Hand-over note after visiting a dealer in assembly equipment, who supplies machine builders.

His customers' fitters handle motors, gearboxes and housings that are too heavy to hold in place. He wants a pillar-mounted balancing manipulator arm on a wheeled base. He rolls it into a bay for a trial. If the shop keeps it, the pillar moves to his standard floor frame: twelve M20 threads round a 480 mm square, 160 mm apart.

What he needs:
- Payload 80 kg, lifted at 35 m/min or faster, one lift a minute for a shift.
- The hook serves everything from 0.8 to 2.1 m from the pillar, all the way round. It takes loads from 150 mm above the floor up to 1.4 m, and they turn freely.
- One fitter guides the load, with a steady sideways push under 50 N. The load stays where he leaves it, on floors that fall up to 10 mm per metre.
- It stands free in 1.4 x 1.4 m, and only the side that carries the load may swing outside that. Ceilings are 2.8 m. His van's tail lift takes 800 kg.
- It must not tip with the full load at full reach, nor when the hook catches on something.
- A stop within the fitter's reach. A power cut must not drop the load.
- Acceptance test: 110% of the load moving, 125% hanging.
- 220 V single-phase socket, 10 A. Indoors, 5 to 40 C.

Volume is 200 a year. It is a middle-priced product: he will pay for good handling but compares quotes.

For our own side: we are a welding and machining shop for lifting aids. The mill takes a long arm lying along its table, but not a two-metre pillar on end. At this volume there is no money for moulding dies.

## Design

**What the hook asks of everything behind it**

With a 5 kg handle, 80 kg puts 830 N in the rope. I set the reach at 2,330 mm, so the load alone puts 830 N x 2.33 m = 1.9 kN m on the pillar. The arms' own weight, less the hoist's, brings that to about 2.6 kN m. The acceptance test hangs 100 kg, or 1,030 N in the rope. Anything that slips on overload must hold that, yet let go before the machine tips.

**A folding arm with its weight at the tail**

A straight jib with a trolley covers the same ring, but its full 2.1 m always sweeps the bay. Two arms of 1,135 and 1,195 mm fold to 144 degrees each way and bring the hook within 0.72 m of the pillar. Only the lift is driven; the fitter swings the arms.

A hoist at the nose would need no rope along the arms. Its 37 kg would add 37 x 9.81 x 2.33 = 850 N m at the pillar, and the fitter would have to swing it. On the tail it counterweights the arms instead.

The inner arm is 140 x 140 x 6 square tube and the outer one 100 x 100 x 5, both S235. Each sees about 20 MPa (2.6 kN m on 131 cm3, 1.1 kN m on 54 cm3). The sizes buy stiffness.

**Keeping a free-standing machine on its wheels**

Outriggers would leave the standing space or trip people, so dead weight does the work: a plate 1,340 x 1,340 x 25 with four 70 x 60 bearers under it, about 475 kg with castors. With the castors turned inward the tipping line lies 591 mm from the pillar. About 630 kg of platform and pillar, with the little that the arms add, gives 3.7 kN m. Over the 1.74 m out to the hook, that is 2,100 N in a plumb rope.

A hook can also catch at a slant. With the rope leaning outward by 55 degrees, the worst case, its pull acts on an arm of 3.0 m, and the castors lift at about 1,230 N. On a plate of 1,200 mm, with the castors 70 mm further in, they would lift at about 920 N, which is less than the test load puts in the rope. Without the bearers it would be about 1,000 N.

A friction clutch between reducer and drum slips at 112 N m, or 1,120 N in the rope. It is set on the bench, before the electrics cover its nut, with a test rope and a force gauge. If it keeps within 5%, it slips between 1,060 and 1,180 N. That lies between the test load and tipping, at any slant. The drive's torque limit stops a steady pull at 1,000 N; the clutch covers sudden stops, when the rotor's momentum would otherwise go into the rope.

**A pillar that the mill can take**

The pillar is 220 x 8 tube, at 10 MPa (2.6 kN m on 273 cm3). The slewing ring on top needs a flat seat after welding, and the whole pillar does not fit the mill. So the top 200 mm are a separate head of 16 mm wall. It is welded to its flange, faced as a piece 238 mm high, then butt-welded to the tube on its own spigot. A bought four-point ball ring carries the arm. A hand hole in the head gives access to the ring's inner screws; swinging the arm brings each one over it.

**An elbow stiff to the load and light to the hand**

The outer arm's hub stands in a fork of 15 mm plates on two 30208 taper bearings, back to back. Their load centres lie about 120 mm apart, so 1.1 kN m puts 9 kN on each. A nut on the 40 mm 42CrMo4 pin clamps the bearings' inner rings. The pin's head stays 3 mm clear of the fork, so the welded gap does not affect preload.

The arm must also stay put. Two sprung plungers press a ring of lining on the hub's end with 2,400 N. At a friction of 0.25 and 48 mm radius that is 29 N m, or 24 N at the nose. Their disc springs are stacked in nested pairs; singly, the same discs would give only 1,600 N.

**Taking the rope across the elbow**

If the rope passes beside the elbow axis, its tension turns the arm. Two fixed sheaves would let it wander 70 mm off at full fold: 830 N x 0.07 m = 58 N m, twice the damper. I put the sheaves on a yoke that the rope swings round by itself. The rope then stays within 15.5 mm, or 13 N m. The price is that folding shifts the hook's height by up to 23 mm.

The rope is 4 mm stainless 7 x 19, about eleven times stronger than its load. The smallest sheave has a 74 mm pitch diameter, 18 times the rope's.

**A hoist wrapped round its reducer**

The drum's pitch diameter is 200 mm, which leaves room for the reducer inside and saves about 85 mm of width. Forty metres a minute is 64 rpm, or 3,180 rpm at the motor through 50:1. The load needs 83 N m at the drum and 1.8 N m at the motor. A 1 kW servo of 3.18 N m gives 149 N m at the drum, and the reducer is good for 160. The motor runs 6% above its rated speed, well under its 5,000 rpm limit.

The drum hangs on the clutch at one end and on a thin 61826 bearing at the other. A follower in the rope groove carries the limit-switch striker, so the limits still hold after the clutch has slipped.

**A handle that feels the hand apart from the load**

The load passes through a rod inside the grip to a load cell. The grip hangs on its own ring force sensor and is guided on the rod by a ball bush. The controller thus reads the hand alone. Thrust and radial bearings with a slip ring let the handle and the hook turn endlessly under the rope's end. The stop button sits on the handle, above the grip.

**A full turn without winding up the leads**

A fixed stop would cost some of the turn through its own width. Here the lug pushes a sliding finger 64 mm along a pin before a rubber sleeve stops the arm, which gives the full 360 degrees. The signal cable runs along the arm tops, with retractile turns at the nose that give and take back what the elbow asks. In the hoist, power and signal leads cross the drum room in separate conduits.

**Making two hundred a year**

Steelwork is laser-cut plate, sawn tube and turned hubs, welded; bearing seats are finished afterwards because welding pulls them. The hoist frame has a bulkhead, foot, outlet and sockets in one body, so it is sand cast in A356 and milled. Its covers are vacuum formed. The handle's shells are printed in resin and painted, since no die would pay.

**Assembly and service**

The pillar goes on the platform, then the inner arm with its ring, bolted from below. The outer arm slides into the fork and the pin drops in from above. The hoist is built on the bench and bolted to the tail on two locating pins. The handle is built round its load rod and cell, and the rope is reeved last. A hatch reaches the rope clamp, and the limit switches are set from under the covers with the rope on.

**Check against the brief**

- Payload and duty: met by the motor; 1.8 N m needed of 3.18 continuous. The rope's bending life at one lift a minute isn't shown and must be worked out before release.
- Speed: met, 40 m/min against 35.
- Hook range: met, 0.72 to 2.33 m over a full turn.
- Lift: met, with the hook's seat from about 100 to 1,600 mm. Closer in than 0.95 m the platform's corners lie under the hook, which touches them with its seat at about 145 mm. Beside the platform's edge, a load that stands on the floor at 0.8 m can be 260 mm wide. The handle travels with the load, so at the floor the grip is only 330 mm up and the fitter stoops. Whether both suit the dealer must be asked; if not, the platform and the handle must change.
- Free turning of the load: met, though the handle turns with it.
- Push under 50 N: to be tested. The elbow's damper and rope ask up to (29 + 13) / 1.195 = 35 N on a level floor, and (29 + 13 + 11) / 1.195 = 44 N up the slope, with seals and bearings on top; the slewing ring's drag is unknown and counts most with the arm folded.
- Staying put at 10 mm per metre: to be tested. The damper holds 29 N m, against 13 from the rope and 11 from the slope. With 1,600 N on the lining it would have only 6 N m to spare against 1.1 kN m, or about 5 mm per metre. Shims under the base plate would plumb the pillar, but afresh in every bay. The lining's friction of 0.25 is assumed, and at 0.2 the damper would hold only 23 N m of the 24 needed, so its hold must be tested; if it is that low, the plungers must press with more than 2,500 N. A tenth of a millimetre of wear costs 9% of it, which the plungers' screws take up. The swing joint relies on the ring's drag, which is also to be tested: it must hold 26 N m at full reach (2.6 kN m x 0.01), or the joint needs a damper, which isn't in the model yet.
- Standing space: met, 1.39 m of the 1.4 over the castor pedals; the hoist sweeps about 540 mm from the pillar's axis.
- Height: met, 2,523 mm under 2.8 m.
- Mass: to be weighed; about 775 kg by estimate, only 3% under the tail lift's 800. If it comes out over, the hoist must travel separately. The van's headroom is still to be asked.
- Tipping: met at full load, with 830 N of the 2,100 N that lift the castors. On a snag not shown yet: with an assumed scatter of 5% the clutch slips at 1,180 N at most, and the castors lift at 3.7 kN m / 3.0 m = 1,230 N. That leaves only 4%. On a floor that falls 10 mm per metre, the machine's 7.6 kN at a mean height of 0.7 m take off about 50 N m; the castors then lift at about 1,210 N, which leaves under 3%. So it must be tested on the first machine, on such a floor, with a slanting rope, and the clutch's setting must be checked every year. If it scatters by more than 8%, a closer clutch is needed. Loads must be lifted plumb, never dragged.
- Stop and power cut: met at rest; either lets the motor's spring-applied brake fall in, and the clutch holds at least 106 N m against the load's 83. From full speed downward the clutch slips, and the load runs on by about 80 mm if it slides at its set torque. Below 83 N m the load wouldn't stop, so the sliding torque must be measured before release.
- Acceptance test: to be run. The 110% load needs 91 N m of the drive's 100; the 125% load puts 103 N m on the clutch, which holds at least 106.
- Supply: met, 1,100 W is 5 A, or about 8 A at a power factor of 0.6, of the socket's 10.
- Temperature: to be tested under the hoist's vented covers.
- Floor frame: met, the base plate has its twelve holes.
- Price: not costed; it must be before he is quoted.

design.py (build123d, millimetres) builds the pieces and their assembly, and ends with product, the parts list, where each made piece names the folder of its shop programs. Its other words: bodies: what moves as one, the first standing still; joins: how the copies of a body hold; joints: a tree, each at 0 in the pose drawn; stops: copies that meet at the end of a range; couples: gears, screws, belts and cables; followers: pushed along until they touch; springs: their two ends; cables: drawn only; order: each copy with the way it comes from, and how far; show: about six seconds of the product at work; pushed: stays until it is moved on; carries: the load of its use; yearly: how many are made in a year; spec: the ratings, loads, sizes and flows of such a product; drives: what moves each axis; tools: tool points with their payload; unit: two parts of one bought reducer or screw. Part 1 of 6:

FILE: design.py
"""Pillar-mounted balancing manipulator arm: a folding jib with a servo rope balancer for 80 kg."""

import functools
import math
from collections import namedtuple

from build123d import *


# ---------------------------------------------------------------- pose and ratings
SWING = -22                       # the arms, from the platform's edge
HEAD_TURN = -34                   # the head's front, from the arms
HOOK_TURN = -41                   # the hook's plane, from the head's front
WEIGHT_TURN = -25                 # the weight's faces, from its eye
PAYLOAD_KG = 80
LIFT_UP, LIFT_DOWN = 480, 1050
LIFT_M_MIN = 40
TORQUE_LIMIT_NM = 100             # at the drum, locked in the servo drive
CLUTCH_NM = 112                   # at which the drum slips on its shaft
ROPE_D, SIGNAL_D, MAINS_D = 4, 6, 10

# ---------------------------------------------------------------- platform and pillar
CASTOR_H, CASTOR_AT, CASTOR_PLATE, CASTOR_PLATE_T, CASTOR_HOLES = 100, 615, 90, 4, 70
WHEEL_D, WHEEL_W, WHEEL_TRAIL, WHEEL_AXLE = 65, 36, 24, 12
PEDAL_REACH = 80                                              # turned outward, it stands 25 proud of the platform
PLATFORM, PLATFORM_T = 1340, 25
BEARER_L, BEARER_W, BEARER_H = 900, 70, 60                    # without this frame a slanting snag would lift the castors before the clutch slips
BASE, BASE_T, BASE_BOLT_PITCH = 550, 15, 160
PILLAR_D, PILLAR_WALL, PILLAR_L = 220, 8, 2025
PILLAR_HEAD_L, PILLAR_HEAD_WALL = 200, 16                     # short enough for the mill with its flange welded on; its seam is filled and ground flush
BACKING_L, BACKING_PLAY = 25, 0.5                             # the head's spigot in the tube
ROOT_GAP, ROOT_LAND, SEAM_BEVEL = 3, 1, 50                    # single-bevel butt weld on a backing, ISO 9692-1
HAND_HOLE, HAND_HOLE_R, HAND_HOLE_Z, HAND_HOLE_ANGLE = (100, 70), 20, 85, 112.5   # on the far side, between two gussets
HAND_COVER_T, HAND_COVER_H, HAND_COVER_R, HAND_COVER_ARC, HAND_COVER_SCREW_ARC = 2, 90, 10, 80, 70
GUSSETS, GUSSET_L, GUSSET_H, GUSSET_T = 8, 140, 225, 10
TOP_GUSSET_L, TOP_GUSSET_H, TOP_GUSSET_T = 46, 62, 8
FLANGE_D, FLANGE_T, FLANGE_BORE, FLANGE_PCD, FLANGE_BOLTS = 320, 13, 190, 294, 16
Z_DECK = CASTOR_H + PLATFORM_T
Z_BASE = Z_DECK + BASE_T
Z_FLANGE = Z_BASE + PILLAR_L
Z_RING = Z_FLANGE + FLANGE_T

# ---------------------------------------------------------------- A1: slewing ring and stop
RING_FLANGE_T, RING_D, RING_H = 12, 275, 31
RING_RACE_D, RING_BORE, RING_STEP = 205, 130, 2
RING_BALL_D, RING_BALL_Z = 16, 17
RING_PILOT_D, RING_PILOT_H = 230, 3
RING_PCD, RING_SCREWS, RING_SCREW_ANGLE = 160, 12, 15         # none lies under a seam of the pad
NIPPLE_ANGLE, NIPPLE_Z = -127, 19
LUG_ANGLE, LUG_R, LUG_T, LUG_W, LUG_H, LUG_SCREWS = -67.5, 139, 20, 48, 29, 26
FINGER_R, FINGER_L, FINGER_W, FINGER_ABOVE, FINGER_BELOW, FINGER_PLAY = 183, 44, 36, 22, 16, 0.5   # about its pin
TOOTH_R, TOOTH_W, TOOTH_H = 141, 16, 17
FINGER_PIN_D, STOP_BLOCK_T, STOP_BLOCK_W, SHELF_T = 16, 12, 44, 10
SHELF_BACK = 7                                                # from the tail plate's front face: a corner for the second fillet
STOP_PAD_D, STOP_PAD_BORE, STOP_PAD_L = 36, 17, 30            # glued to its block, clear of the pin
FINGER_TRAVEL = LUG_W + TOOTH_W
STOP_SPAN = FINGER_L + FINGER_TRAVEL + 2 * STOP_PAD_L
HUB_D, HUB_T, HUB_BORE = 200, 24, 80
HUB_THREAD_L, HUB_DRILL_L = 16.5, 19                          # blind
PAD_BACK, PAD_FRONT, PAD_W, PAD_T = 90, 140, 130, 8
Z_HUB = Z_RING + RING_H + RING_STEP
Z_PAD = Z_HUB + HUB_T

# ---------------------------------------------------------------- inner arm and fork
INNER_L = 1135                    # pillar axis to elbow axis
INNER, INNER_WALL, INNER_R = 140, 6, 12
TAIL = 105
PLATE_T = 15
TAIL_W, TAIL_H, TAIL_BOLT_Y, TAIL_BOLT_PITCH = 220, 156, 92, 60
LAND_DEPTH, LAND_Y, LAND_UP, LAND_CUTTER = 1, 74, 10, 16      # the hoist's two seats, milled after welding
FORK_W, FORK_BACK, FORK_FRONT, FORK_GAP, FORK_R = 180, 254, 65, 190, 105
BACK_BELOW, BACK_TAB_W, BACK_TAB_H = 19, 60, 38
STIFFENER_L, KNEE_L, KNEE_H, KNEE_T, KNEE_Y = 64, 58, 50, 10, 70
RIB_L = 60
WEB_T, WEB_R, WEB_APEX, WEB_ANGLE = 6, 8, 103, 30             # V web: its apex behind the elbow axis, half its angle
BUFFER_W, BUFFER_H, BUFFER_T, BUFFER_SCREWS, BUFFER_AT, BUFFER_PAD_T = 30, 60, 14, 34, 136, 8
Z_INNER = Z_PAD + PAD_T + INNER / 2
Z_TAIL = Z_INNER - 3
Z_STOP = Z_TAIL - TAIL_H / 2      # underside of the tail plate
Z_FORK = 2200                     # top of the lower plate
Z_FORK_TOP = Z_FORK + FORK_GAP + PLATE_T
Z_BUFFER = 2296
X_BACK = INNER_L - FORK_BACK - PLATE_T
CABLE_LUG_X, CABLE_LUG_Y, CABLE_LUG_L, CABLE_LUG_H, CABLE_LUG_T = -30, 20, 90, 40, 8
FORK_CLIPS, FORK_CLIP_Y, FORK_CLIP_RISE = (-115, -48), -68, 12

# ---------------------------------------------------------------- A2: elbow
SEAT_D, SEAT_T, SEAT_BOSS_D, SEAT_H, SEAT_PCD, SEAT_BOLTS = 200, 8, 130, 30, 176, 12
SEAT_PILOT_D, SEAT_PILOT_H, SEAT_RECESS_D, SEAT_RECESS_Z = 80, 8, 64, 6
SEAT_LAND, SEAT_PLAY = 12, 0.1                                # a short bore, in which the pin can lean half a degree
ELBOW_D, ELBOW_L = 110, 149
TAPER_BORE, TAPER_D, TAPER_T, TAPER_B, TAPER_C = 40, 80, 19.75, 18, 16   # bearing 30208
ELBOW_SEAT_DEPTH, ELBOW_BORE = 30, 70
SEAL_D, SEAL_T = 50, 8                                        # lip seal 50 x 80 x 8
PIN_HEAD_D, PIN_HEAD_H, PIN_FLAT, PIN_THREAD, PIN_PITCH = 62, 6, 25, 30, 1.5
PIN_HEAD_GAP = 3                                              # above the welded fork, so that the nut clamps the cones alone
Lock = namedtuple("Lock", "d outside height slot ring tips t key")   # slotted nut DIN 981, and its tab washer DIN 5406
ELBOW_LOCK, ELBOW_WASHER = Lock(PIN_THREAD, 45, 7, 5, 38, 49, 1.25, 27.5), (56, 31, 4)   # KM 6 and MB 6 on a plain washer
KEEPER_L, KEEPER_W, KEEPER_T, KEEPER_SCREWS = 70, 22, 8, 44
DAMPER_R, DAMPER_D, DAMPER_H, DAMPER_FLATS, DAMPER_FLATS_H, DAMPER_SCREW_L = 47.5, 22, 14, 19, 5, 20
DAMPER_SPIGOT, DAMPER_PITCH, DAMPER_BORE, DAMPER_ROOF = 20, 1.5, 14.5, 5
DAMPER_PAD_D, DAMPER_PAD_BORE, DAMPER_PAD_T, PRESSURE_RING_BORE, PRESSURE_RING_T = 108, 86, 3, 60, 4
PLUNGER_H, PLUNGER_PEG, THRUST_DISC_T = 7, 6, 3
DISC_SPRING, DISC_SPRINGS, DISC_SPRING_FITTED = (14, 7.2, 0.8), 12, 10.4   # in six nested pairs, 11.4 high when free, 1200 N as fitted
Z_ELBOW = Z_FORK + SEAT_H + 2
Z_LOWER_CONE = Z_ELBOW + ELBOW_SEAT_DEPTH - TAPER_T
Z_UPPER_CONE = Z_ELBOW + ELBOW_L - ELBOW_SEAT_DEPTH + TAPER_T
Z_DAMPER_PAD = Z_ELBOW + ELBOW_L
Z_PLUNGER = Z_DAMPER_PAD + DAMPER_PAD_T + PRESSURE_RING_T
Z_DAMPER_SPRING = Z_PLUNGER + PLUNGER_H
Z_DAMPER_SCREW = Z_DAMPER_SPRING + DISC_SPRING_FITTED + THRUST_DISC_T

# ---------------------------------------------------------------- rope guide
Z_ROPE = 2465
GROOVE_R, GROOVE_OPENING, GROOVE_LIP = 2.15, 60, 2            # rope grooves after DIN 15061
SHEAVE_PRESS = 0.2                                            # the acetal sheaves grip their bearings also when warm
UPRIGHT_T, UPRIGHT_H, UPRIGHT_SCREWS, UPRIGHT_SCREW_H, UPRIGHT_ROUND = 10, 35, (-54, -18, 18, 54), 19, 4
UPRIGHT_CABLE, CABLE_BUSH_D, CABLE_BUSH_THROAT, CABLE_BUSH_TAIL = (-78, 24), 12, 10, 28
GUIDE_T, GUIDE_W, GUIDE_L, GUIDE_FLANGE, GUIDE_COVER_L, GUIDE_GAP = 6, 140, 95, 35, 70, 26
GUIDE_Y, GUIDE_SHEAVE_D, GUIDE_PITCH_D, GUIDE_SHEAVE_W = 41.5, 82, 74, 20
YOKE_TRAIL, YOKE_T, YOKE_BACK, YOKE_FRONT, YOKE_W = 15, 8, 32, 16, 112   # its pivot lies that far behind the elbow's axis
YOKE_PIN_D, YOKE_BOSS_D = 18, 28
YOKE_BUSH_D, YOKE_BUSH_L, YOKE_BUSH_FLANGE_D, YOKE_BUSH_FLANGE_T = 20, 22, 26, 1   # flanged bush ISO 3547
Z_YOKE = Z_ROPE - GUIDE_GAP / 2 - YOKE_T
Z_GUIDE = Z_YOKE - YOKE_BUSH_FLANGE_T

# ---------------------------------------------------------------- outer arm and nose
OUTER_L = 1195                    # elbow axis to rope drop
OUTER, OUTER_WALL, OUTER_R = 100, 5, 10
OUTER_FROM, NOSE_X, NOSE_Z = 32, 1111, -2
NOSE_CAP_T, NOSE_CAP_W, NOSE_CAP_LEGS = 3, 90, (44, 70)
DOUBLER_L, DOUBLER_W, DOUBLER_T, ARM_GUSSET_L, ARM_GUSSET_H = 150, 70, 10, 85, 26
CHEEK_T = 6
SLIDING_BUSH_D, SLIDING_BUSH_PROUD = 20, 2
NOSE_PITCH_D, NOSE_SHEAVE_D, NOSE_SHEAVE_W = 92, 100, 30
CHEEK_CORNERS = ((-68, 43, 12), (-178, -31), (-178, -149), (-81, -149))   # from the axle
CHEEK_FRONT = ((-15,), (43, 18))                              # heights of the two corners on the keeper's slope
CHEEK_CLIPS = ((-82, -37, 90), (21, -39, 225), (-36, 34, 0))  # screw, and the way that the clip's loop lies
ROPE_KEEPER_T, ROPE_KEEPER_R, ROPE_KEEPER_TILT, ROPE_KEEPER_KNEE, ROPE_KEEPER_BEND, ROPE_KEEPER_LEGS = 4, 52, 15, 8, 30, (24, 22)
Z_OUTER = 2320
X_AXLE, Z_AXLE = OUTER_L - NOSE_PITCH_D / 2, Z_ROPE - NOSE_PITCH_D / 2

# ---------------------------------------------------------------- A3: hoist; its Z is the drum's axis, its Y is up
HOIST_X = -358
HOIST_HALF_W, HOIST_TOP, HOIST_SHOULDER, HOIST_STEP_X, HOIST_BEVEL, HOIST_REAR_BEVEL = 133, 138, 126, -52, 56, 20
FRAME_HALF, FRAME_LIP, FRAME_WALL, LIP_INSET, DRAFT = 80, 12, 11, 5.4, 1.2
BULKHEAD_Z, BULKHEAD_T, BULKHEAD_PAD_D, BULKHEAD_PAD_H = 44, 8, 166, 2
LUG_IN, FRAME_LUG_W, FRAME_LUG_H = 26, 46, 26                 # screw lugs for the end plate
FOOT_T, FOOT_WEB, FOOT_WEB_HALF = 22, 12, 72
FOOT_GAP, FOOT_BEVEL, FOOT_RELIEF, FOOT_RELIEF_W = 2, 9, 2, 152   # clear of the shelf, of its fillet and of the plate between the lands
OUTLET_BOSS_D, OUTLET_X, OUTLET_BORE, OUTLET_FLANGE_D, OUTLET_FLANGE_T, OUTLET_L, OUTLET_PCD = 112, 135, 60, 110, 4, 34, 98
OUTLET_RING_D, OUTLET_RING_BORE, OUTLET_RING_T, OUTLET_WAY, OUTLET_PILOT_H = 116, 106, 4, 52, 8
COVER_L, COVER_WALL, COVER_INSET, COVER_DRAFT, COVER_SIDE, COVER_SCREW_X = 155, 2.6, 2, 2.5, 132, (-25, 50)
COVER_SEAM, COVER_SCATTER = 0.3, 0.35                         # room for the formed wall at the rim and under the screws
VENT_Z, VENT_PITCH, VENTS, VENT_W, VENT_L, VENT_Y = 42, 16, 6, 6, 56, 42
GRILLE_SLOTS, GRILLE_PITCH, GRILLE_W, GRILLE_L = 6, 8, 5, 84
END_PLATE_T, END_PLATE_INSET = 15, 8
DRUM_D, DRUM_LEAD, DRUM_GROOVE_R, GROOVE_DEPTH = 200, 5, 2.1, 1.6   # round left-hand groove after DIN 15061
GROOVE_FROM, GROOVE_TO, DRUM_FLANGE_D, DRUM_TOP, DRUM_BARREL_D, DRUM_BORE = -25, 20, 208, 38, 190, 158
DRUM_FLOOR, DRUM_WEB_T, DRUM_FLOAT = -64, 10, 1.5
CLUTCH_D, CLUTCH_BOSS_D, CLUTCH_JAW_T, CLUTCH_SPRING_H = 98, 52, 7, 2
CLUTCH_DISC_D, CLUTCH_PILOT_D, CLUTCH_FLANGE_T, CLUTCH_PCD, CLUTCH_SCREWS = 140, 104, 5, 124, 6
DRUM_WASHER_D, DRUM_WASHER_T = 36, 3
CLAMP_R, CLAMP_Z, CLAMP_L, CLAMP_W, CLAMP_T, CLAMP_SCREWS = 92, -48, 32, 20, 8, 18
CARRIER_FLANGE_D, CARRIER_T, CARRIER_PILOT_D, CARRIER_BORE, CARRIER_PCD = 162, 8, 136, 114, 149
CARRIER_SEAT_PLAY = 0.1                                       # the drum's bearing floats on the aluminium seat also when warm
RATIO, MOTOR_NM, REDUCER_EFFICIENCY = 50, 3.18, 0.94
REDUCER_D, REDUCER_FACE, REDUCER_L, REDUCER_PILOT_D, REDUCER_PCD, REDUCER_SHAFT_D, REDUCER_SHAFT_L = 90, -48, 110, 60, 75, 22, 48
REDUCER_COLLAR_D, REDUCER_COLLAR_L = 30, 7
MOTOR, MOTOR_PILOT_D, MOTOR_PCD, MOTOR_SHAFT_D, MOTOR_SHAFT_L, MOTOR_FLANGE_T = 80, 70, 90, 19, 35, 8   # 80 mm servo flange
MOTOR_L, BRAKE_L, ENCODER_L = 103, 30, 22
KEY, KEY_L = 6, 28                                            # DIN 6885 A
ROD_D, ROD_L, ROD_SPIGOT, ROD_R, ROD_Y = 8, 150, 6, 120, 17
FOLLOWER_ANGLE, FOLLOWER_IN, FOLLOWER_OUT, FOLLOWER_W, FOLLOWER_T, FOLLOWER_PIN_R = 222, 105, 135, 52, 32, 98.55
STRIKER_D, STRIKER_L, STRIKER_R = 8, 80, 127
STRIKER_PRESS = 0.2                                           # the follower's drilled acetal grips the striker also when warm
SWITCH_D, SWITCH_PITCH, SWITCH_L, SWITCH_GAP = 8, 1, 60, 2.2  # a sixth of a turn shifts a limit by 21 mm of rope
SPOT_D, SPOT_DEPTH = 18, 1.5                                  # bare, flat seats in the cast bulkhead
HATCH_Z, HATCH_WINDOW, HATCH_SIZE, HATCH_T, HATCH_SCREWS = -44, (40, 54), (54, 84), 2, 70   # reaches the rope clamp
ROLLER_ANGLE, ROLLER_D, ROLLER_L = 125, 30, 50
POWER_WAY, SIGNAL_WAY, WAY_D = (-102, 88), (84, -89), 28      # two conduits take the leads through the drum room
CONDUIT_D, CONDUIT_BORE, CONDUIT_PLAY, CONDUIT_INLET_D = 30, 24, 0.4, 14
GLAND_X, SOCKET_Y, PORT_Z, AUX_Z, AUX_PITCH = -12, 38, 67, 5, 26
AUX_SOCKETS = [AUX_Z + k * AUX_PITCH for k in (1, 0, -1)]
DRIVE_AT, DRIVE_SIZE = (5, 72), (150, 55, 100)
SUPPLY_AT, SUPPLY_SIZE = (-55, -11), (82, 99, 30)
RESISTOR_AT, RESISTOR_SIZE = (0, -90), (95, 32, 18)
BREAKER_AT, BREAKER_SIZE = (-102, -8), (80, 35, 68)
FILTER_AT, FILTER_SIZE = (12, 104), (66, 38, 30)
EARTH_POINTS = dict(mains=((50, -104), 180), filter=((72, 78), -90), drive=((-76, 66), 45), supply=((-50, 100), -90))   # screw, and the way that its lug points
TOOTH_WASHER_T = 1.8
CONTROLLER_AT, CONTROLLER_SIZE, CONTROLLER_HOLES, CONTROLLER_RISE = (56, 0), (100, 80), (90, 70), 8
BOARD_T = 1.6
CONTROLLER_PORTS = dict(supply=(-42, 18), brake=(-42, -14), drive=(2, -34), handle=(44, -8), upper_limit=(-28, 34), lower_limit=(-15, 34),
                        tool=(0, 34), service=(15, 34), spare=(31, 34))
Z_HOIST = Z_ROPE - DRUM_D / 2
FRAME_END = FRAME_HALF + FRAME_LIP
FOOT_X = LAND_DEPTH - TAIL - PLATE_T - HOIST_X
FOOT_Y = Z_TAIL - Z_HOIST
FOOT_LOW = FOOT_Y - TAIL_H / 2 + FOOT_GAP
BULKHEAD_FACE = BULKHEAD_Z + BULKHEAD_T
CARRIER_Z = BULKHEAD_FACE + BULKHEAD_PAD_H
MOTOR_Z = REDUCER_FACE + REDUCER_L
DECK_Z = -FRAME_END - END_PLATE_T
DRUM_NM = MOTOR_NM * RATIO * REDUCER_EFFICIENCY
MM_PER_DEGREE = math.pi * DRUM_D / 360
FOLLOWER_Z = DRUM_LEAD * (2 - (FOLLOWER_ANGLE - 90) / 360)    # two empty grooves ahead of the rope
FOLLOWER_RANGE = (-LIFT_UP / MM_PER_DEGREE * DRUM_LEAD / 360, LIFT_DOWN / MM_PER_DEGREE * DRUM_LEAD / 360)
SWITCH_Z = (FOLLOWER_Z + FOLLOWER_T / 2 - FOLLOWER_RANGE[0] + SWITCH_GAP, FOLLOWER_Z + FOLLOWER_T / 2 - FOLLOWER_RANGE[1] - STRIKER_L - SWITCH_GAP)
ROLLER_R = (DRUM_D + ROPE_D + ROLLER_D) / 2 + 0.5
DRUM_CREST_D = DRUM_D - ROPE_D + 2 * GROOVE_DEPTH
DRUM_WEB = DRUM_FLOOR - DRUM_WEB_T
CLUTCH_END = REDUCER_FACE - REDUCER_SHAFT_L - 0.5
SPOT_Z = BULKHEAD_FACE - SPOT_DEPTH

# ---------------------------------------------------------------- A4: swivel and handle
Z_SLEEVE, SLEEVE_L, SLEEVE_D, SLEEVE_WAIST_D, SLEEVE_TOP_D, SLEEVE_CONE = 1574, 116, 92, 80, 76, 76
SLEEVE_CEILING, THRUST_Z, THRUST_T, THRUST_D = 54, 76, 9, 30  # bearing 51103
SLEEVE_PCD, DISC_D, DISC_T, SLIP_PCD, SLIP_L = 67, 60, 4, 54, 42
SLEEVE_PORT_ANGLE, SLEEVE_SOCKET_Z, SLEEVE_NIPPLE_Z, SLEEVE_VENT_Z = -23, 19, 70, 84
SLEEVE_CLIP_ANGLE, SLEEVE_CLIP_Z, SLEEVE_CLIP_SLOPE = 239, 70, 50
SOCKET_FLAT_R, SOCKET_FLANGE, SOCKET_FLANGE_T, SOCKET_SCREWS, SOCKET_HOLE_D = 42.5, 20, 2, 14, 13
STANDOFF_L, SHIELD_D, SHIELD_BORE, SHIELD_T, SHIELD_H = 40, 71.5, 42.4, 1.5, 14.5
SLEEVE_SEAM_Z, SLEEVE_SEAM_W, SLEEVE_SEAM_D = 13, 1.5, 88
CAP_T, CAP_H, CAP_D, CAP_BORE, CAP_DEPTH = 7, 34, 38, 24, 27
ANCHOR_TRAVEL, ANCHOR_HEAD_D, ANCHOR_HEAD_H, ANCHOR_D, ANCHOR_L = 3, 22, 5, 9, 56
Spring = namedtuple("Spring", "wire outer coils free fitted")
SLACK_SPRING = Spring(1.2, 17, 4, 31, CAP_DEPTH - ANCHOR_TRAVEL - ANCHOR_HEAD_H)   # 16 N, less than the handle weighs
SPINDLE_D, SPINDLE_BODY_D, SPINDLE_COLLAR_D, SPINDLE_COLLAR_H, SPINDLE_FLATS = 17, 20, 30, 8, 24
SPINDLE_PLAY, SPINDLE_THREAD_L, SPINDLE_TIP_D, SPINDLE_TIP_H, SPINDLE_TIP_FLATS = 0.2, 13, 10, 6, 8
SWIVEL_LOCK = Lock(12, 22, 4, 3, 17, 25, 1, 10.5)             # KM 1 and MB 1
HEAD_BACK, HEAD_FRONT, HEAD_HALF_W, HEAD_R, SHELL_WALL = 52, 74, 57, 38, 3
Z_BAND, BAND_H, UPPER_H, LOWER_H, LOWER_D = 1472, 53, 47, 18, 78
STOP_AT, STOP_TILT, PORT_AT, PORT_TILT = (57.5, 24), 28, (52, 17), 12   # radius and height on the upper shell
DISPLAY_W, DISPLAY_H, BUTTON_ANGLE = 28, 20, 22
BEZEL_D, BEZEL_T = 24, 1.5
HEAD_PLATE_D, HEAD_PLATE_T, SENSOR_PLATE_D, SENSOR_PLATE_T = 82, 6, 88, 5
POST, POST_AT, POST_L, POST_HOLES = 10, 23, 90, (17, 51)
WIRE_HOLE_X, WIRE_HOLE_D, SHELL_SCREW_R, EYE_X = -29, 18, 38, -37   # the grommet passes the slip ring's 13.8 x 4.5 plug
CELL_D, CELL_L, CELL_NECK_L, CELL_FLATS, STUD_L = 40, 40, 8, 21, 15
LEAD_SLOT_Y, LEAD_SLOT_L, LEAD_SLOT_W = 15, 15, 6             # passes the grip sensor's plug
SENSOR_D, SENSOR_T, SENSOR_RELIEF, SENSOR_INNER_PCD, SENSOR_OUTER_PCD = 54, 12, 0.5, 28, 46
HANDLE_BOARD_SIZE, HANDLE_BOARD_X, HANDLE_BOARD_RISE = (70, 46), 5, 3
HANDLE_PORTS = dict(ring=(28, 5.5), socket=(28, -7.5), photo=(17, -16), grip=(5, -16), cell=(-8, -16),
                    display=(-28, -15), left=(-28, -4), right=(-28, 4), stop=(-28, 15))
COIL_D, COIL_LEVELS = 87, (2303, 2196, 2090, 2005, 1940, 1877, 1824, 1784, 1751, 1729)   # where the free turns pass on the pillar's side
STACKED_TURNS, STACK_PITCH = 6.875, 10
RESERVE_AT, RESERVE_D, RESERVE_TURNS, RESERVE_PITCH = (980, -12), 38, 11.5, 6.5   # retractile turns between the cheeks
LOAD_ROD_D, LOAD_ROD_IN, CROSS_PIN_D, CROSS_PIN_DOWN = 16, 30, 6, 25
LOAD_ROD_THREAD_L, LOAD_ROD_SLOT, LOAD_ROD_FLATS, LOAD_ROD_FLATS_L = 32, 7.5, 13, 58
GRIP_D, GRIP_NECK_D, GRIP_COLLAR_D, GRIP_COLLAR_H, GRIP_FLARE_D, GRIP_BORE, GRIP_GAP = 41, 37, 58, 18, 60, 18, 2.5
BUSH_D, BUSH_L, BUSH_UP = 28, 37, 6                           # linear ball bush in the sizes of an LM16
MOUNT_D, MOUNT_HOLE, MOUNT_T, EYELET_D, EYELET_T = 7, 5, 1.2, 3.8, 0.5   # the grip's rubber mounts, as pressed
Z_COUPLING, COUPLING_L, COUPLING_D, CLEVIS_D, CLEVIS_L, CLEVIS_FLATS, CLEVIS_SLOT, CLEVIS_PIN_D, CLEVIS_PIN_DOWN = 1300, 69, 52, 46, 31, 40, 16, 12, 55
HOOK_DROP, HOOK_R, HOOK_D = 80, 26, 18
WEIGHT_BASE, WEIGHT_TOP, WEIGHT_H, WEIGHT_EYE_R, WEIGHT_EYE_D, WEIGHT_NECK = 236, 48, 230, 20, 10, 29
Z_CAP = Z_SLEEVE + SLEEVE_L
Z_UPPER = Z_BAND + BAND_H
Z_HEAD = Z_UPPER + UPPER_H - SHELL_WALL                       # top of the head plate
Z_POST = Z_HEAD - HEAD_PLATE_T - POST_L
Z_SENSOR = Z_POST - SENSOR_PLATE_T - SENSOR_T
Z_CELL = Z_HEAD - HEAD_PLATE_T - CELL_L
Z_HOOK = Z_COUPLING - CLEVIS_PIN_DOWN
Z_EYE = Z_HOOK - HOOK_DROP - HOOK_R + (HOOK_D + WEIGHT_EYE_D) / 2 - WEIGHT_EYE_R
GRIP_L = Z_SENSOR - MOUNT_T - EYELET_T - Z_COUPLING - GRIP_GAP

# ---------------------------------------------------------------- standard sizes
PITCH = {3: 0.5, 4: 0.7, 5: 0.8, 6: 1, 8: 1.25, 10: 1.5, 12: 1.75, 16: 2, 20: 2.5}
TAP_DRILL = {3: 2.5, 4: 3.3, 5: 4.2, 6: 5, 8: 6.8, 10: 8.5, 12: 10.2, 16: 14, 20: 17.5}
CLEARANCE = {3: 3.4, 4: 4.5, 5: 5.5, 6: 6.6, 8: 9, 10: 11, 12: 13.5, 20: 22}
HEXAGON = {6: (10, 4), 8: (13, 5.3), 10: (16, 6.4), 12: (18, 7.5), 20: (30, 12.5)}     # ISO 4017: flats, head
SOCKET = {3: (5.5, 2.5), 4: (7, 3), 5: (8.5, 4), 6: (10, 5), 8: (13, 6), 10: (16, 8)}  # ISO 4762: head, key
BUTTON = {3: (5.7, 2), 4: (7.6, 2.5), 5: (9.5, 3), 6: (10.5, 4), 8: (14, 5)}           # ISO 7380: head, key
BEARING = {"6002": (15, 32, 9), "6003": (17, 35, 10), "6201": (12, 32, 10), "61826": (130, 165, 18)}
PRESS, SLIP = 0.02, 0.03          # interference and play on the diameter of seats
RELIEF_M12, RELIEF_M12_FINE, RELIEF_M20 = 9.4, 10.4, 17.7   # DIN 76
WASHER_M3, WASHER_M12, WASHER_M20 = (7, 3.2, 0.5), (24, 13, 2.5), (37, 21, 3)   # ISO 7089: outside, bore, thickness
LOCK_WASHER = (19.5, 13, 2.5)
SHAFT_CLIP = (12, 23, 1.3)        # DIN 6799: groove, outside, thickness
BORE_CLIP = (29.4, 1.3, 1.2)      # DIN 472 for a 28 bore: groove, its width, thickness
KEYWAY_PLAY = 0.2
WELD_STOCK = 0.6                  # left on faces that are finished after welding
CLIP_T = 1.6
UP, DOWN = (0, 0, 1), (0, 0, -1)


# ================================================================ drawing aids
Drilled = namedtuple("Drilled", "at along d depth thread length pitch ream", defaults=(0, 0, 0, False))


def plain(at, along, d, depth):
    return Drilled(Vector(at), Vector(along), d, depth)


def reamed(at, along, d, depth):
    return Drilled(Vector(at), Vector(along), d, depth, ream=True)


def tapped(at, along, d, length, pitch=0):
    """A thread of that length, drilled three pitches deeper."""
    core = d - pitch if pitch else TAP_DRILL[d]
    pitch = pitch or PITCH[d]
    return Drilled(Vector(at), Vector(along), core, length + 3 * pitch, d, length, pitch)


def tapped_through(at, along, d, wall, pitch=0):
    return tapped(at, along, d, wall + 2 * (pitch or PITCH[d]), pitch)


def cos(angle):
    return math.cos(math.radians(angle))


def sin(angle):
    return math.sin(math.radians(angle))


def tan(angle):
    return math.tan(math.radians(angle))


def polar(r, angle, z=0):
    return Vector(r * cos(angle), r * sin(angle), z)


def circle_of(pcd, count, z=0, start=0):
    return [polar(pcd / 2, start + 360 * k / count, z) for k in range(count)]


def facing(at, way, x=None):
    """The place whose Z points that way."""
    return Plane(origin=at, x_dir=x, z_dir=way).location


def seats(holes, grip=0):
    """Where the screws of these holes bear, through that much of other pieces."""
    return [facing(h.at - h.along * grip, -h.along) for h in holes]


def turned(*corners):
    """A half section about Z from (diameter, z) corners; a third number chamfers that corner."""
    spots, points = [Vector(c[0] / 2, 0, c[1]) for c in corners], []
    for k, corner in enumerate(corners):
        near = (spots[k - 1], spots[(k + 1) % len(spots)])
        points += [spots[k] + (n - spots[k]).normalized() * corner[2] for n in near] if len(corner) > 2 else [spots[k]]
    return Face(Wire.make_polygon(points))


def ring(outside, inside, length, edge=0.3):
    return turned((inside, 0, edge), (outside, 0, edge), (outside, length, edge), (inside, length, edge))


def outline(*corners):
    """A flat outline, anticlockwise, from (x, y) corners; a third number rounds that corner."""
    with BuildSketch() as flat:
        Polygon(*[c[:2] for c in corners], align=None)
        for corner in corners:
            if len(corner) > 2:
                fillet(flat.vertices().sort_by_distance((*corner[:2], 0))[0], corner[2])
    return flat.sketch


def folded(t, r, angle, first, second, width):
    """The edge of a strip with one bend: its outer corner at the origin, the first leg along -X, the second folded up."""
    tip, inward = Vector(cos(angle), sin(angle)) * second, Vector(-sin(angle), cos(angle)) * t
    edge = outline((-first, 0), (0, 0, r + t), (tip.X, tip.Y), (tip.X + inward.X, tip.Y + inward.Y), (-t * tan(angle / 2), t, r), (-first, t))
    return Plane.XZ.offset(-width / 2) * edge


def drills(holes):
    """What drill, reamer and tap take out."""
    cuts = []
    for h in holes:
        mouth = [(h.thread, -0.6), (h.thread, h.length), (h.d, h.length)] if h.thread else [(h.d, -0.6)]
        section = turned((0, -0.6), *mouth, (h.d, h.depth), (0, h.depth + h.d / 2 / tan(59)))
        cuts.append(facing(h.at, h.along) * Solid.revolve(section, 360, Axis.Z))
    return cuts


def threads(holes):
    return [{"male": False, "d": h.thread, "pitch": h.pitch, "from": list(h.at), "to": list(h.at + h.along * h.length)} for h in holes if h.thread]


def thread(male, d, pitch, start, end):
    return {"male": male, "d": d, "pitch": pitch, "from": [0, 0, start], "to": [0, 0, end]}


piece = functools.cache
ON_BASE, ON_TOP = (Align.CENTER, Align.CENTER, Align.MIN), (Align.CENTER, Align.CENTER, Align.MAX)
CUT = Mode.SUBTRACT


# ================================================================ standard parts
@piece
def make_hex_bolt(d, length):
    flats, head = HEXAGON[d]
    with BuildPart() as bolt:
        with BuildSketch():
            RegularPolygon(flats / 2, 6, major_radius=False)
        extrude(amount=head)
        revolve(turned((0, 0), (flats * 1.2, 0), (flats * 1.2, head - flats * 0.08), (flats * 0.98, head), (0, head)), Axis.Z, mode=Mode.INTERSECT)
        revolve(turned((0, -length), (d, -length, 0.6), (d, 0), (0, 0)), Axis.Z)
    return bolt.part


@piece
def make_cap_screw(d, length):
    head, key = SOCKET[d]
    with BuildPart() as screw:
        revolve(turned((0, -length), (d, -length, min(0.12 * d, 0.6)), (d, 0), (head, 0), (head, d, 0.1 * d), (0, d)), Axis.Z)
        with BuildSketch(Plane.XY.offset(d)):
            RegularPolygon(key / 2, 6, major_radius=False)
        extrude(amount=-0.55 * d, mode=CUT)
    return screw.part


@piece
def make_button_screw(d, length):
    head, key = BUTTON[d]
    with BuildPart() as screw:
        revolve(turned((0, -length), (d, -length, min(0.12 * d, 0.6)), (d, 0), (head, 0), (head, 0.55 * d), (0, 0.55 * d)), Axis.Z)
        fillet(screw.edges().filter_by(GeomType.CIRCLE).sort_by(Axis.Z)[-1], 0.42 * d)
        with BuildSketch(Plane.XY.offset(0.55 * d)):
            RegularPolygon(key / 2, 6, major_radius=False)
        extrude(amount=-0.33 * d, mode=CUT)
    return screw.part


@piece
def make_set_screw(d, length):
    with BuildPart() as screw:
        revolve(turned((0, -length), (d, -length, min(0.12 * d, 0.6)), (d, 0), (0, 0)), Axis.Z)
        with BuildSketch():
            RegularPolygon(d / 4, 6, major_radius=False)
        extrude(amount=-0.39 * length, mode=CUT)
    return screw.part


@piece
def make_nut(d, flats, height, collar=0):
    with BuildPart() as nut:
        with BuildSketch():
            RegularPolygon(flats / 2, 6, major_radius=False)
        extrude(amount=height)
        if collar:
            revolve(turned((0, height), (flats * 0.94, height), (flats * 0.8, height + collar), (0, height + collar)), Axis.Z)
        Hole(d / 2)
    return nut.part


@piece
def make_slotted_nut(lock):
    with BuildPart() as nut:
        revolve(turned((lock.d, 0), (lock.outside, 0, 0.5), (lock.outside, lock.height, 1), (lock.d, lock.height)), Axis.Z)
        with PolarLocations(lock.outside / 2, 4):
            Box(4, lock.slot, lock.height, align=ON_BASE, mode=CUT)
    return nut.part


@piece
def make_tab_washer(lock):
    """On +X its inner tab lies in the shaft's keyway, and an outer one is bent into a slot of the tightened nut."""
    tab, root, beside = lock.slot - KEYWAY_PLAY, lock.outside / 2 - 2 + KEYWAY_PLAY, (Align.MIN, Align.CENTER)
    with BuildPart() as washer:
        with BuildSketch():
            Circle(lock.ring / 2)
            with PolarLocations(0, 8, 40, 320):
                Rectangle(lock.tips / 2, tab, align=beside)
            Rectangle(root, tab, align=beside)
            Circle(lock.d / 2 + 0.1, mode=CUT)
            with Locations((lock.key - lock.d / 2, 0)):
                Rectangle(3, lock.slot, align=beside)
        extrude(amount=lock.t)
        with Locations((root, 0, 0)):
            Box(lock.t, tab, lock.height, align=(*beside, Align.MIN))
    return washer.part


def keyway_floor(lock):
    return lock.key - lock.d / 2 - KEYWAY_PLAY


def keyway(lock, start, end):
    """The floor of the slot for a tab washer, on +X, between the middles of its round ends."""
    return Plane.YZ.offset(keyway_floor(lock)) * Pos(0, (start + end) / 2) * SlotCenterToCenter(abs(end - start), lock.slot + KEYWAY_PLAY, rotation=90)


@piece
def make_dowel(d, length):
    with BuildPart() as dowel:
        revolve(turned((0, 0), (d, 0, 0.1 * d), (d, length, 0.1 * d), (0, length)), Axis.Z)
    return dowel.part


@piece
def make_diamond_pin(d, length):
    """Its upper half is relieved along X, and bears only across that line."""
    with BuildPart() as pin:
        add(make_dowel(d, length))
        with BuildSketch(Plane.XY.offset(length / 2)):
            Circle(d)
            Polygon((0.35 * d, 0), (0, 0.75 * d), (-0.35 * d, 0), (0, -0.75 * d), mode=CUT)
        extrude(amount=length / 2, mode=CUT)
    return pin.part


@piece
def make_standoff():
    with BuildPart() as standoff:
        with BuildSketch():
            RegularPolygon(2.75, 6, major_radius=False)
        extrude(amount=STANDOFF_L)
        revolve(turned((0, -8), (3, -8, 0.3), (3, 0), (0, 0)), Axis.Z)
        with Locations((0, 0, STANDOFF_L)):
            Hole(1.5, 9)
    return standoff.part


@piece
def make_bore_clip():
    groove, _, t = BORE_CLIP
    with BuildPart() as clip:
        with BuildSketch():
            Circle(groove / 2)
            Circle(groove / 2 - 2.9, mode=CUT)
            Rectangle(groove, 6, align=(Align.MIN, Align.CENTER), mode=CUT)
            with PolarLocations(groove / 2 - 2.6, 2, -27, 54, endpoint=True):  # eyes for the pliers
                Circle(2.2)
                Circle(1, mode=CUT)
        extrude(amount=t)
    return clip.part


@piece
def make_e_clip(groove, outside, t):
    with BuildPart() as clip:
        with BuildSketch():
            Circle(outside / 2)
            Circle(groove / 2, mode=CUT)
            add(outline((0, -0.42 * groove), (outside, -0.42 * groove), (outside, 0.42 * groove), (0, 0.42 * groove)), mode=CUT)
        extrude(amount=t)
    return clip.part


@piece
def make_bearing_ring(name, outer):
    bore, outside, width = BEARING[name]
    split = bore + 0.32 * (outside - bore)
    with BuildPart() as race:
        if outer:
            revolve(turned((split + 0.6, 0), (outside, 0, 0.3), (outside, width, 0.3), (split + 0.6, width)), Axis.Z)
        else:
            revolve(turned((bore, 0), (split, 0), (split, width), (bore, width)), Axis.Z)
    return race.part


@piece
def make_thin_ring(name, outer):
    """A ring of a thin-section bearing; the inner one carries the row of balls."""
    bore, outside, width = BEARING[name]
    with BuildPart() as race:
        add(make_bearing_ring(name, outer))
        with Locations((0, 0, width / 2)):
            Torus(bore / 2 + 0.22 * (outside - bore), 0.13 * (outside - bore) + (0.03 if outer else 0), mode=CUT if outer else Mode.ADD)
    return race.part


@piece
def make_tube(outside, inside, length):
    with BuildPart() as tube:
        Cylinder(outside / 2, length, align=ON_BASE)
        Hole(inside / 2)
    return tube.part


@piece
def make_key(width=KEY):
    with BuildPart() as key:
        with BuildSketch(Plane.YZ):
            SlotOverall(KEY_L, width, rotation=90)
        extrude(amount=KEY)
    return key.part


@piece
def make_grease_nipple():
    with BuildPart() as nipple:
        revolve(turned((0, -5), (6, -5, 0.5), (6, 3), (4.5, 4), (4.5, 6), (6.5, 7.5), (6.5, 8.5), (4, 10), (0, 10)), Axis.Z)
        with BuildSketch():
            RegularPolygon(4.5, 6, major_radius=False)
        extrude(amount=3)
    return nipple.part


CLIP_EYE = (SIGNAL_D / 2 + 7, SIGNAL_D / 2 + 1)  # the middle of a P-clip's loop, beside its screw and above its foot


@piece
def make_cable_clip():
    """P-clip: screwed down at the origin, the cable runs along X."""
    offset, rise = CLIP_EYE
    with BuildPart() as clip:
        with BuildSketch(Plane.YZ):
            add(outline((-5, 0), (offset, 0), (offset, CLIP_T), (-5, CLIP_T)))
            with Locations((offset, rise)):
                Circle(rise - 0.1)
                Circle(SIGNAL_D / 2, mode=CUT)
        extrude(amount=5, both=True)
        Hole(CLEARANCE[4] / 2)
    return clip.part


@piece
def make_gland():
    with BuildPart() as gland:
        revolve(turned((10.2, -8), (16, -8), (16, 3.5), (15.2, 3.5), (15.2, 5.5), (21.2, 5.5), (21.2, 19), (15.2, 25), (10.2, 25)), Axis.Z)
        with BuildSketch():
            RegularPolygon(9.5, 6, major_radius=False)
            Circle(5.1, mode=CUT)
        extrude(amount=3.5)
    return gland.part


SOCKET_TAIL, SOCKET_FACE, PLUG_L = 11, 4, 36


@piece
def make_socket():
    """M12 circular socket, IEC 61076-2-101, with its coding key."""
    with BuildPart() as socket:
        revolve(turned((0, -SOCKET_TAIL), (16, -SOCKET_TAIL, 0.6), (16, 0), (12, 0), (12, 14, 0.5), (9, 14), (9, 6), (0, 6)), Axis.Z)
        with BuildSketch():
            RegularPolygon(9, 6, major_radius=False)
        extrude(amount=SOCKET_FACE)
        with Locations((4.5, 0, 6)):
            Box(1.6, 1.4, 7, align=ON_BASE)
    return socket.part


SOCKET_BACK, INNER_PLUG_L, INNER_PLUG_T, INNER_PLUG_Y = 4, 4, 3.2, 2
SOCKET_CORNERS = [(a * SOCKET_SCREWS / 2, b * SOCKET_SCREWS / 2) for a in (1, -1) for b in (1, -1)]


@piece
def make_swivel_socket():
    """The same socket on a square flange: it goes in straight, with the two inner plugs on its back."""
    back = SOCKET_HOLE_D - 0.2
    with BuildPart() as socket:
        with BuildSketch():
            RectangleRounded(SOCKET_FLANGE, SOCKET_FLANGE, 3)
            with Locations(*SOCKET_CORNERS):
                Circle(1.6, mode=CUT)
        extrude(amount=SOCKET_FLANGE_T)
        revolve(turned((0, -SOCKET_BACK), (back, -SOCKET_BACK, 0.4), (back, 0), (12, 0), (12, 14, 0.5), (9, 14), (9, 6), (0, 6)), Axis.Z)
        with Locations((4.5, 0, 6)):
            Box(1.6, 1.4, 7, align=ON_BASE)
    return socket.part


@piece
def make_inner_plug(ways):
    """What stands out of a keyed wire-to-board plug of 1.25 pitch."""
    with BuildPart() as plug:
        Box(1.25 * ways + 1.75, INNER_PLUG_T, INNER_PLUG_L, align=ON_TOP)
    return plug.part


@piece
def make_aux_socket():
    """The same socket with contacts that are live, so its thread is inside."""
    with BuildPart() as socket:
        revolve(turned((0, -SOCKET_TAIL), (16, -SOCKET_TAIL, 0.6), (16, 0), (14.5, 0), (14.5, 11, 0.5), (12, 11), (12, 3), (8, 3), (8, 10, 0.5), (0, 10)), Axis.Z)
        with BuildSketch():
            RegularPolygon(9, 6, major_radius=False)
            Circle(6, mode=CUT)
        extrude(amount=SOCKET_FACE)
        with Locations((4, 0, 4)):
            Box(1.6, 1.4, 7, align=ON_BASE, mode=CUT)
    return socket.part


@piece
def make_plug():
    with BuildPart() as plug:
        revolve(turned((12, 0), (15, 0, 0.5), (15, 11), (13.5, 11), (13.5, 26), (8, PLUG_L), (0, PLUG_L), (0, 10), (12, 10)), Axis.Z)
    return plug.part


ANGLE_PLUG_H, ANGLE_PLUG_L = 17, 22


@piece
def make_angle_plug():
    with BuildPart() as plug:
        revolve(turned((12, 0), (15, 0, 0.5), (15, 10), (13, 10), (13, ANGLE_PLUG_H + 6, 2), (0, ANGLE_PLUG_H + 6), (0, 10), (12, 10)), Axis.Z)
        with BuildSketch(Plane.YZ):
            with Locations((0, ANGLE_PLUG_H)):
                Circle(5)
        extrude(amount=ANGLE_PLUG_L)
    return plug.part


@piece
def make_spring(spring):
    with BuildPart() as coil:
        Cylinder(spring.outer / 2, spring.fitted, align=ON_BASE)
        Hole(spring.outer / 2 - spring.wire)
    return coil.part


# ================================================================ platform and pillar
BASE_STEPS = [BASE_BOLT_PITCH * k for k in (-1.5, -0.5, 0.5, 1.5)]
BASE_BOLTS = [(x, y) for x in BASE_STEPS for y in BASE_STEPS if max(abs(x), abs(y)) > BASE_BOLT_PITCH]
CASTORS = [Pos(x * CASTOR_AT, y * CASTOR_AT, 0) * Rot(0, 0, 90 - 90 * x) for x in (1, -1) for y in (1, -1)]
BASE_THREADS = [tapped_through((x, y, PLATFORM_T), DOWN, 20, PLATFORM_T) for x, y in BASE_BOLTS]
CASTOR_THREADS = [tapped((c * p).position, UP, 8, 14) for c in CASTORS for p in GridLocations(CASTOR_HOLES, CASTOR_HOLES, 2, 2).local_locations]


@piece
def make_platform():
    with BuildPart() as platform:
        with BuildSketch():
            RectangleRounded(PLATFORM, PLATFORM, 6)
        extrude(amount=PLATFORM_T)
        add(drills(BASE_THREADS + CASTOR_THREADS), mode=CUT)
    return platform.part


@piece
def make_bearer():
    with BuildPart() as bearer:
        Box(BEARER_L, BEARER_W, BEARER_H)
    return bearer.part

@piece
def make_castor():
    """Top plate, swivel head, fork with its axle, and the brake pedal."""
    hub = WHEEL_D / 2 - CASTOR_H
    with BuildPart() as castor:
        with BuildSketch():
            RectangleRounded(CASTOR_PLATE, CASTOR_PLATE, 8)
            with GridLocations(CASTOR_HOLES, CASTOR_HOLES, 2, 2):
                Circle(CLEARANCE[8] / 2, mode=CUT)
        extrude(amount=-CASTOR_PLATE_T)
        revolve(turned((0, -22), (64, -22, 2), (64, -10, 2), (54, -10), (54, -CASTOR_PLATE_T), (0, -CASTOR_PLATE_T)), Axis.Z)
        leg = outline((-22, -20), (-16, -52, 12), (WHEEL_TRAIL + 14, hub - 20, 11), (WHEEL_TRAIL + 8, -40, 20), (22, -20))
        for y in (WHEEL_W / 2 + 4.5, -WHEEL_W / 2 - 0.5):
            extrude(Plane.XZ.offset(-y) * leg, 4, dir=(0, -1, 0))
        with Locations((WHEEL_TRAIL, 0, hub)):
            Cylinder(WHEEL_AXLE / 2, WHEEL_W + 16, rotation=(90, 0, 0))
        extrude(Plane.XZ * outline((-PEDAL_REACH, -62), (-36, -62), (-14, -44), (-14, -39), (-38, -58), (-PEDAL_REACH, -58)), WHEEL_W / 2 + 1, both=True)
    return castor.part


@piece
def make_castor_wheel():
    half = WHEEL_W / 2
    with BuildPart() as wheel:
        revolve(turned((WHEEL_AXLE + 0.1, -half), (24, -half), (28, 4 - half), (48, 4 - half), (52, -half), (WHEEL_D, -half, 3),
                       (WHEEL_D, half, 3), (52, half), (48, half - 4), (28, half - 4), (24, half), (WHEEL_AXLE + 0.1, half)), Axis.Z)
    return wheel.part


@piece
def make_base_plate():
    with BuildPart() as plate:
        with BuildSketch():
            RectangleRounded(BASE, BASE, 4)
            with Locations(*BASE_BOLTS):
                Circle(CLEARANCE[20] / 2, mode=CUT)
            Circle(40, mode=CUT)  # vent and drain
        extrude(amount=BASE_T)
    return plate.part


def make_pillar_tube():
    return make_tube(PILLAR_D, PILLAR_D - 2 * PILLAR_WALL, PILLAR_L - PILLAR_HEAD_L)


# The swing brings each screw of the slewing ring's inner circle over the hand hole, where a torque wrench with an extension reaches it.
SEAM_TOP = ROOT_GAP + (PILLAR_WALL - ROOT_LAND) * tan(SEAM_BEVEL)
HAND_OPENING = Plane.YZ.offset(PILLAR_D / 2) * Pos(0, HAND_HOLE_Z) * RectangleRounded(*HAND_HOLE, HAND_HOLE_R)
HAND_THREADS = [tapped(polar(PILLAR_D / 2, s * HAND_COVER_SCREW_ARC / 2, HAND_HOLE_Z), polar(-1, s * HAND_COVER_SCREW_ARC / 2), 5, 9.5) for s in (1, -1)]


@piece
def make_pillar_head():
    """Its spigot centres it in the tube and backs the seam, which is welded through the whole wall; its step keeps the root open."""
    bore, tube = PILLAR_D - 2 * PILLAR_HEAD_WALL, PILLAR_D - 2 * PILLAR_WALL
    spigot, step = tube - BACKING_PLAY, tube + 2 * ROOT_LAND
    with BuildPart() as head:
        revolve(turned((bore, -BACKING_L), (spigot, -BACKING_L, 3), (spigot, 0), (step, 0), (step, ROOT_GAP), (PILLAR_D, SEAM_TOP),
                       (PILLAR_D, PILLAR_HEAD_L), (bore, PILLAR_HEAD_L)), Axis.Z)
        extrude(HAND_OPENING, -PILLAR_D / 2, mode=CUT)
        add(drills(HAND_THREADS), mode=CUT)
    return head.part


@piece
def make_hand_cover():
    section = Plane.XZ * Pos((PILLAR_D + HAND_COVER_T) / 2, HAND_HOLE_Z) * Rectangle(HAND_COVER_T, HAND_COVER_H, mode=Mode.PRIVATE)
    with BuildPart() as cover:
        revolve(Rot(0, 0, -HAND_COVER_ARC / 2) * section, Axis.Z, HAND_COVER_ARC)
        fillet(cover.edges().sort_by(SortBy.LENGTH)[:4], HAND_COVER_R)
        with Locations(*seats(HAND_THREADS)):
            Cylinder(CLEARANCE[5] / 2, 3 * HAND_COVER_T, mode=CUT)
    return cover.part


@piece
def make_gusset(length, height, t, land, snipe):
    """A triangle with blunt tips, sniped in the corner to pass the seam."""
    with BuildPart() as gusset:
        extrude(outline((snipe, 0), (length, 0), (length, min(land, 6)), (land, height), (0, height), (0, snipe)), t)
    return gusset.part


def make_base_gusset():
    return make_gusset(GUSSET_L, GUSSET_H, GUSSET_T, 14, 12)


def make_top_gusset():
    return make_gusset(TOP_GUSSET_L, TOP_GUSSET_H, TOP_GUSSET_T, 6, 9)


FLANGE_ANGLE = 180 / FLANGE_BOLTS
FLANGE_HOLES = [plain(p, DOWN, CLEARANCE[12], FLANGE_T + 1) for p in circle_of(FLANGE_PCD, FLANGE_BOLTS, FLANGE_T, FLANGE_ANGLE)]


@piece
def make_pillar_flange():
    floor = FLANGE_T - RING_PILOT_H
    with BuildPart() as flange:
        revolve(turned((FLANGE_BORE, 0), (FLANGE_D, 0), (FLANGE_D, FLANGE_T), (RING_PILOT_D, FLANGE_T, 0.5), (RING_PILOT_D, floor), (FLANGE_BORE, floor)), Axis.Z)
        add(drills(FLANGE_HOLES), mode=CUT)
    return flange.part


# ================================================================ A1
LUG = Rot(0, 0, LUG_ANGLE) * facing((LUG_R, 0, RING_FLANGE_T), (1, 0, 0), (0, 1, 0))
RING_THREADS = [Drilled(p, Vector(UP), 12, RING_FLANGE_T, 12, RING_FLANGE_T, PITCH[12]) for p in circle_of(FLANGE_PCD, FLANGE_BOLTS, 0, FLANGE_ANGLE)]
LUG_THREADS = [Drilled((LUG * Pos(s * LUG_SCREWS / 2, 0, LUG_T / 2)).position, Vector(DOWN), 8, RING_FLANGE_T, 8, RING_FLANGE_T, PITCH[8]) for s in (1, -1)]
LUG_DOWEL_HOLE = [reamed((LUG * Pos(0, 0, LUG_T / 2)).position, DOWN, 8 + SLIP, RING_FLANGE_T)]
RING_NIPPLE = [tapped(polar(RING_D / 2, NIPPLE_ANGLE, NIPPLE_Z), polar(-1, NIPPLE_ANGLE), 6, 8)]


@piece
def make_slewing_outer_ring():
    pilot = RING_PILOT_D - 0.15
    with BuildPart() as race:
        revolve(turned((RING_RACE_D + 0.5, 0.5 - RING_PILOT_H), (pilot, 0.5 - RING_PILOT_H, 0.5), (pilot, 0), (FLANGE_D, 0, 1), (FLANGE_D, RING_FLANGE_T, 1),
                       (RING_D, RING_FLANGE_T), (RING_D, RING_H, 2), (RING_RACE_D + 0.5, RING_H)), Axis.Z)
        with Locations((0, 0, RING_BALL_Z)):
            Torus(RING_RACE_D / 2, RING_BALL_D / 2 + 0.03, mode=CUT)
        for hole in RING_THREADS + LUG_THREADS + LUG_DOWEL_HOLE:
            with Locations((hole.at.X, hole.at.Y, 0)):
                Cylinder(hole.d / 2, RING_FLANGE_T, align=ON_BASE, mode=CUT)
        add(drills(RING_NIPPLE), mode=CUT)
    return race.part


@piece
def make_slewing_inner_ring():
    """It carries the row of balls."""
    with BuildPart() as race:
        revolve(ring(RING_RACE_D, RING_BORE, RING_H, 1), Axis.Z)
        with Locations((0, 0, RING_BALL_Z - RING_STEP)):
            Torus(RING_RACE_D / 2, RING_BALL_D / 2)
        with PolarLocations(RING_PCD / 2, RING_SCREWS, RING_SCREW_ANGLE):
            Hole(CLEARANCE[10] / 2)
    return race.part


LUG_COUNTERBORE = 10
LUG_HOLES = [plain((s * LUG_SCREWS / 2, LUG_H, LUG_T / 2), (0, -1, 0), CLEARANCE[8], LUG_H + 1) for s in (1, -1)]
LUG_COUNTERBORES = [h._replace(d=14, depth=LUG_COUNTERBORE) for h in LUG_HOLES]
LUG_FIT = [reamed((0, LUG_H, LUG_T / 2), (0, -1, 0), 8 - PRESS, LUG_H + 2)]


@piece
def make_stop_lug():
    w, relief = LUG_W / 2, 2  # its foot clears the tips of the flange bolts
    with BuildPart() as lug:
        extrude(outline((relief - w, 0), (w - relief, 0), (w, relief), (w, LUG_H), (-w, LUG_H), (-w, relief)), LUG_T)
        with Locations(*seats(LUG_HOLES)):
            Cylinder(LUG_COUNTERBORES[0].d / 2, LUG_COUNTERBORE, align=ON_TOP, mode=CUT)
        add(drills(LUG_HOLES + LUG_FIT), mode=CUT)
    return lug.part


# The lug slides the finger along its pin before it stops the arm, which so makes a full turn. A rubber sleeve then takes the blow:
# the arms' 12.5 J, at 1 m/s of the hook, press it by 9 mm and to 3.3 kN. Z is the pin's axis, X the radius, Y up.
FINGER_BORE = [plain((0, 0, FINGER_L / 2), DOWN, FINGER_PIN_D + FINGER_PLAY, FINGER_L + 1)]
STOP_BLOCK_BORE = [plain((0, 0, STOP_BLOCK_T), DOWN, FINGER_PIN_D + FINGER_PLAY, STOP_BLOCK_T + 1)]
SHELF_W = STOP_SPAN + 2 * STOP_BLOCK_T
FINGER_CLIP_Z = SHELF_W / 2 + 0.3


@piece
def finger_outline():
    """Its top runs under the shelf, which keeps it from turning."""
    half, top, tip, chin = FINGER_W / 2, FINGER_ABOVE - FINGER_PLAY, TOOTH_R - FINGER_R, FINGER_ABOVE - TOOTH_H
    return outline((-half, -FINGER_BELOW, 4), (half, -FINGER_BELOW, 4), (half, top, 1), (tip, top, 1), (tip, chin, 1), (-half, chin, 9))


@piece
def make_stop_finger():
    with BuildPart() as finger:
        extrude(finger_outline(), FINGER_L / 2, both=True)
        with Locations(*[(-FINGER_W / 2, 0, s * (TOOTH_W + FINGER_L) / 2) for s in (1, -1)]):
            Box(FINGER_W, 4 * FINGER_ABOVE, FINGER_L, align=(Align.MAX, Align.CENTER, Align.CENTER), mode=CUT)
        add(drills(FINGER_BORE), mode=CUT)
    return finger.part


@piece
def make_finger_pin():
    groove, _, t = SHAFT_CLIP
    low, high = FINGER_CLIP_Z - 0.025, FINGER_CLIP_Z + t + 0.025
    half = [(FINGER_PIN_D, low), (groove, low), (groove, high), (FINGER_PIN_D, high), (FINGER_PIN_D, high + 4, 1), (0, high + 4)]
    with BuildPart() as pin:
        revolve(turned(*[(d, -z, *edge) for d, z, *edge in reversed(half)], *half), Axis.Z)
    return pin.part


@piece
def make_stop_shelf():
    near, far = TAIL + SHELF_BACK, FINGER_R + STOP_BLOCK_W / 2
    with BuildPart() as shelf:
        extrude(outline((near, -SHELF_W / 2), (far, -SHELF_W / 2), (far, SHELF_W / 2), (near, SHELF_W / 2)), SHELF_T)
    return shelf.part


@piece
def make_stop_block():
    with BuildPart() as block:
        extrude(outline((-STOP_PAD_D / 2, -STOP_PAD_D / 2, 12), (STOP_PAD_D / 2, -STOP_PAD_D / 2, 12), (STOP_BLOCK_W / 2, FINGER_ABOVE), (-STOP_BLOCK_W / 2, FINGER_ABOVE)), STOP_BLOCK_T)
        add(drills(STOP_BLOCK_BORE), mode=CUT)
    return block.part


def make_stop_pad():
    return make_tube(STOP_PAD_D, STOP_PAD_BORE, STOP_PAD_L)


HUB_THREADS = [tapped(p, UP, 10, HUB_THREAD_L)._replace(depth=HUB_DRILL_L) for p in circle_of(RING_PCD, RING_SCREWS, start=RING_SCREW_ANGLE)]
HUB_PILOT_D, HUB_PILOT_H = RING_BORE - 0.1, 4
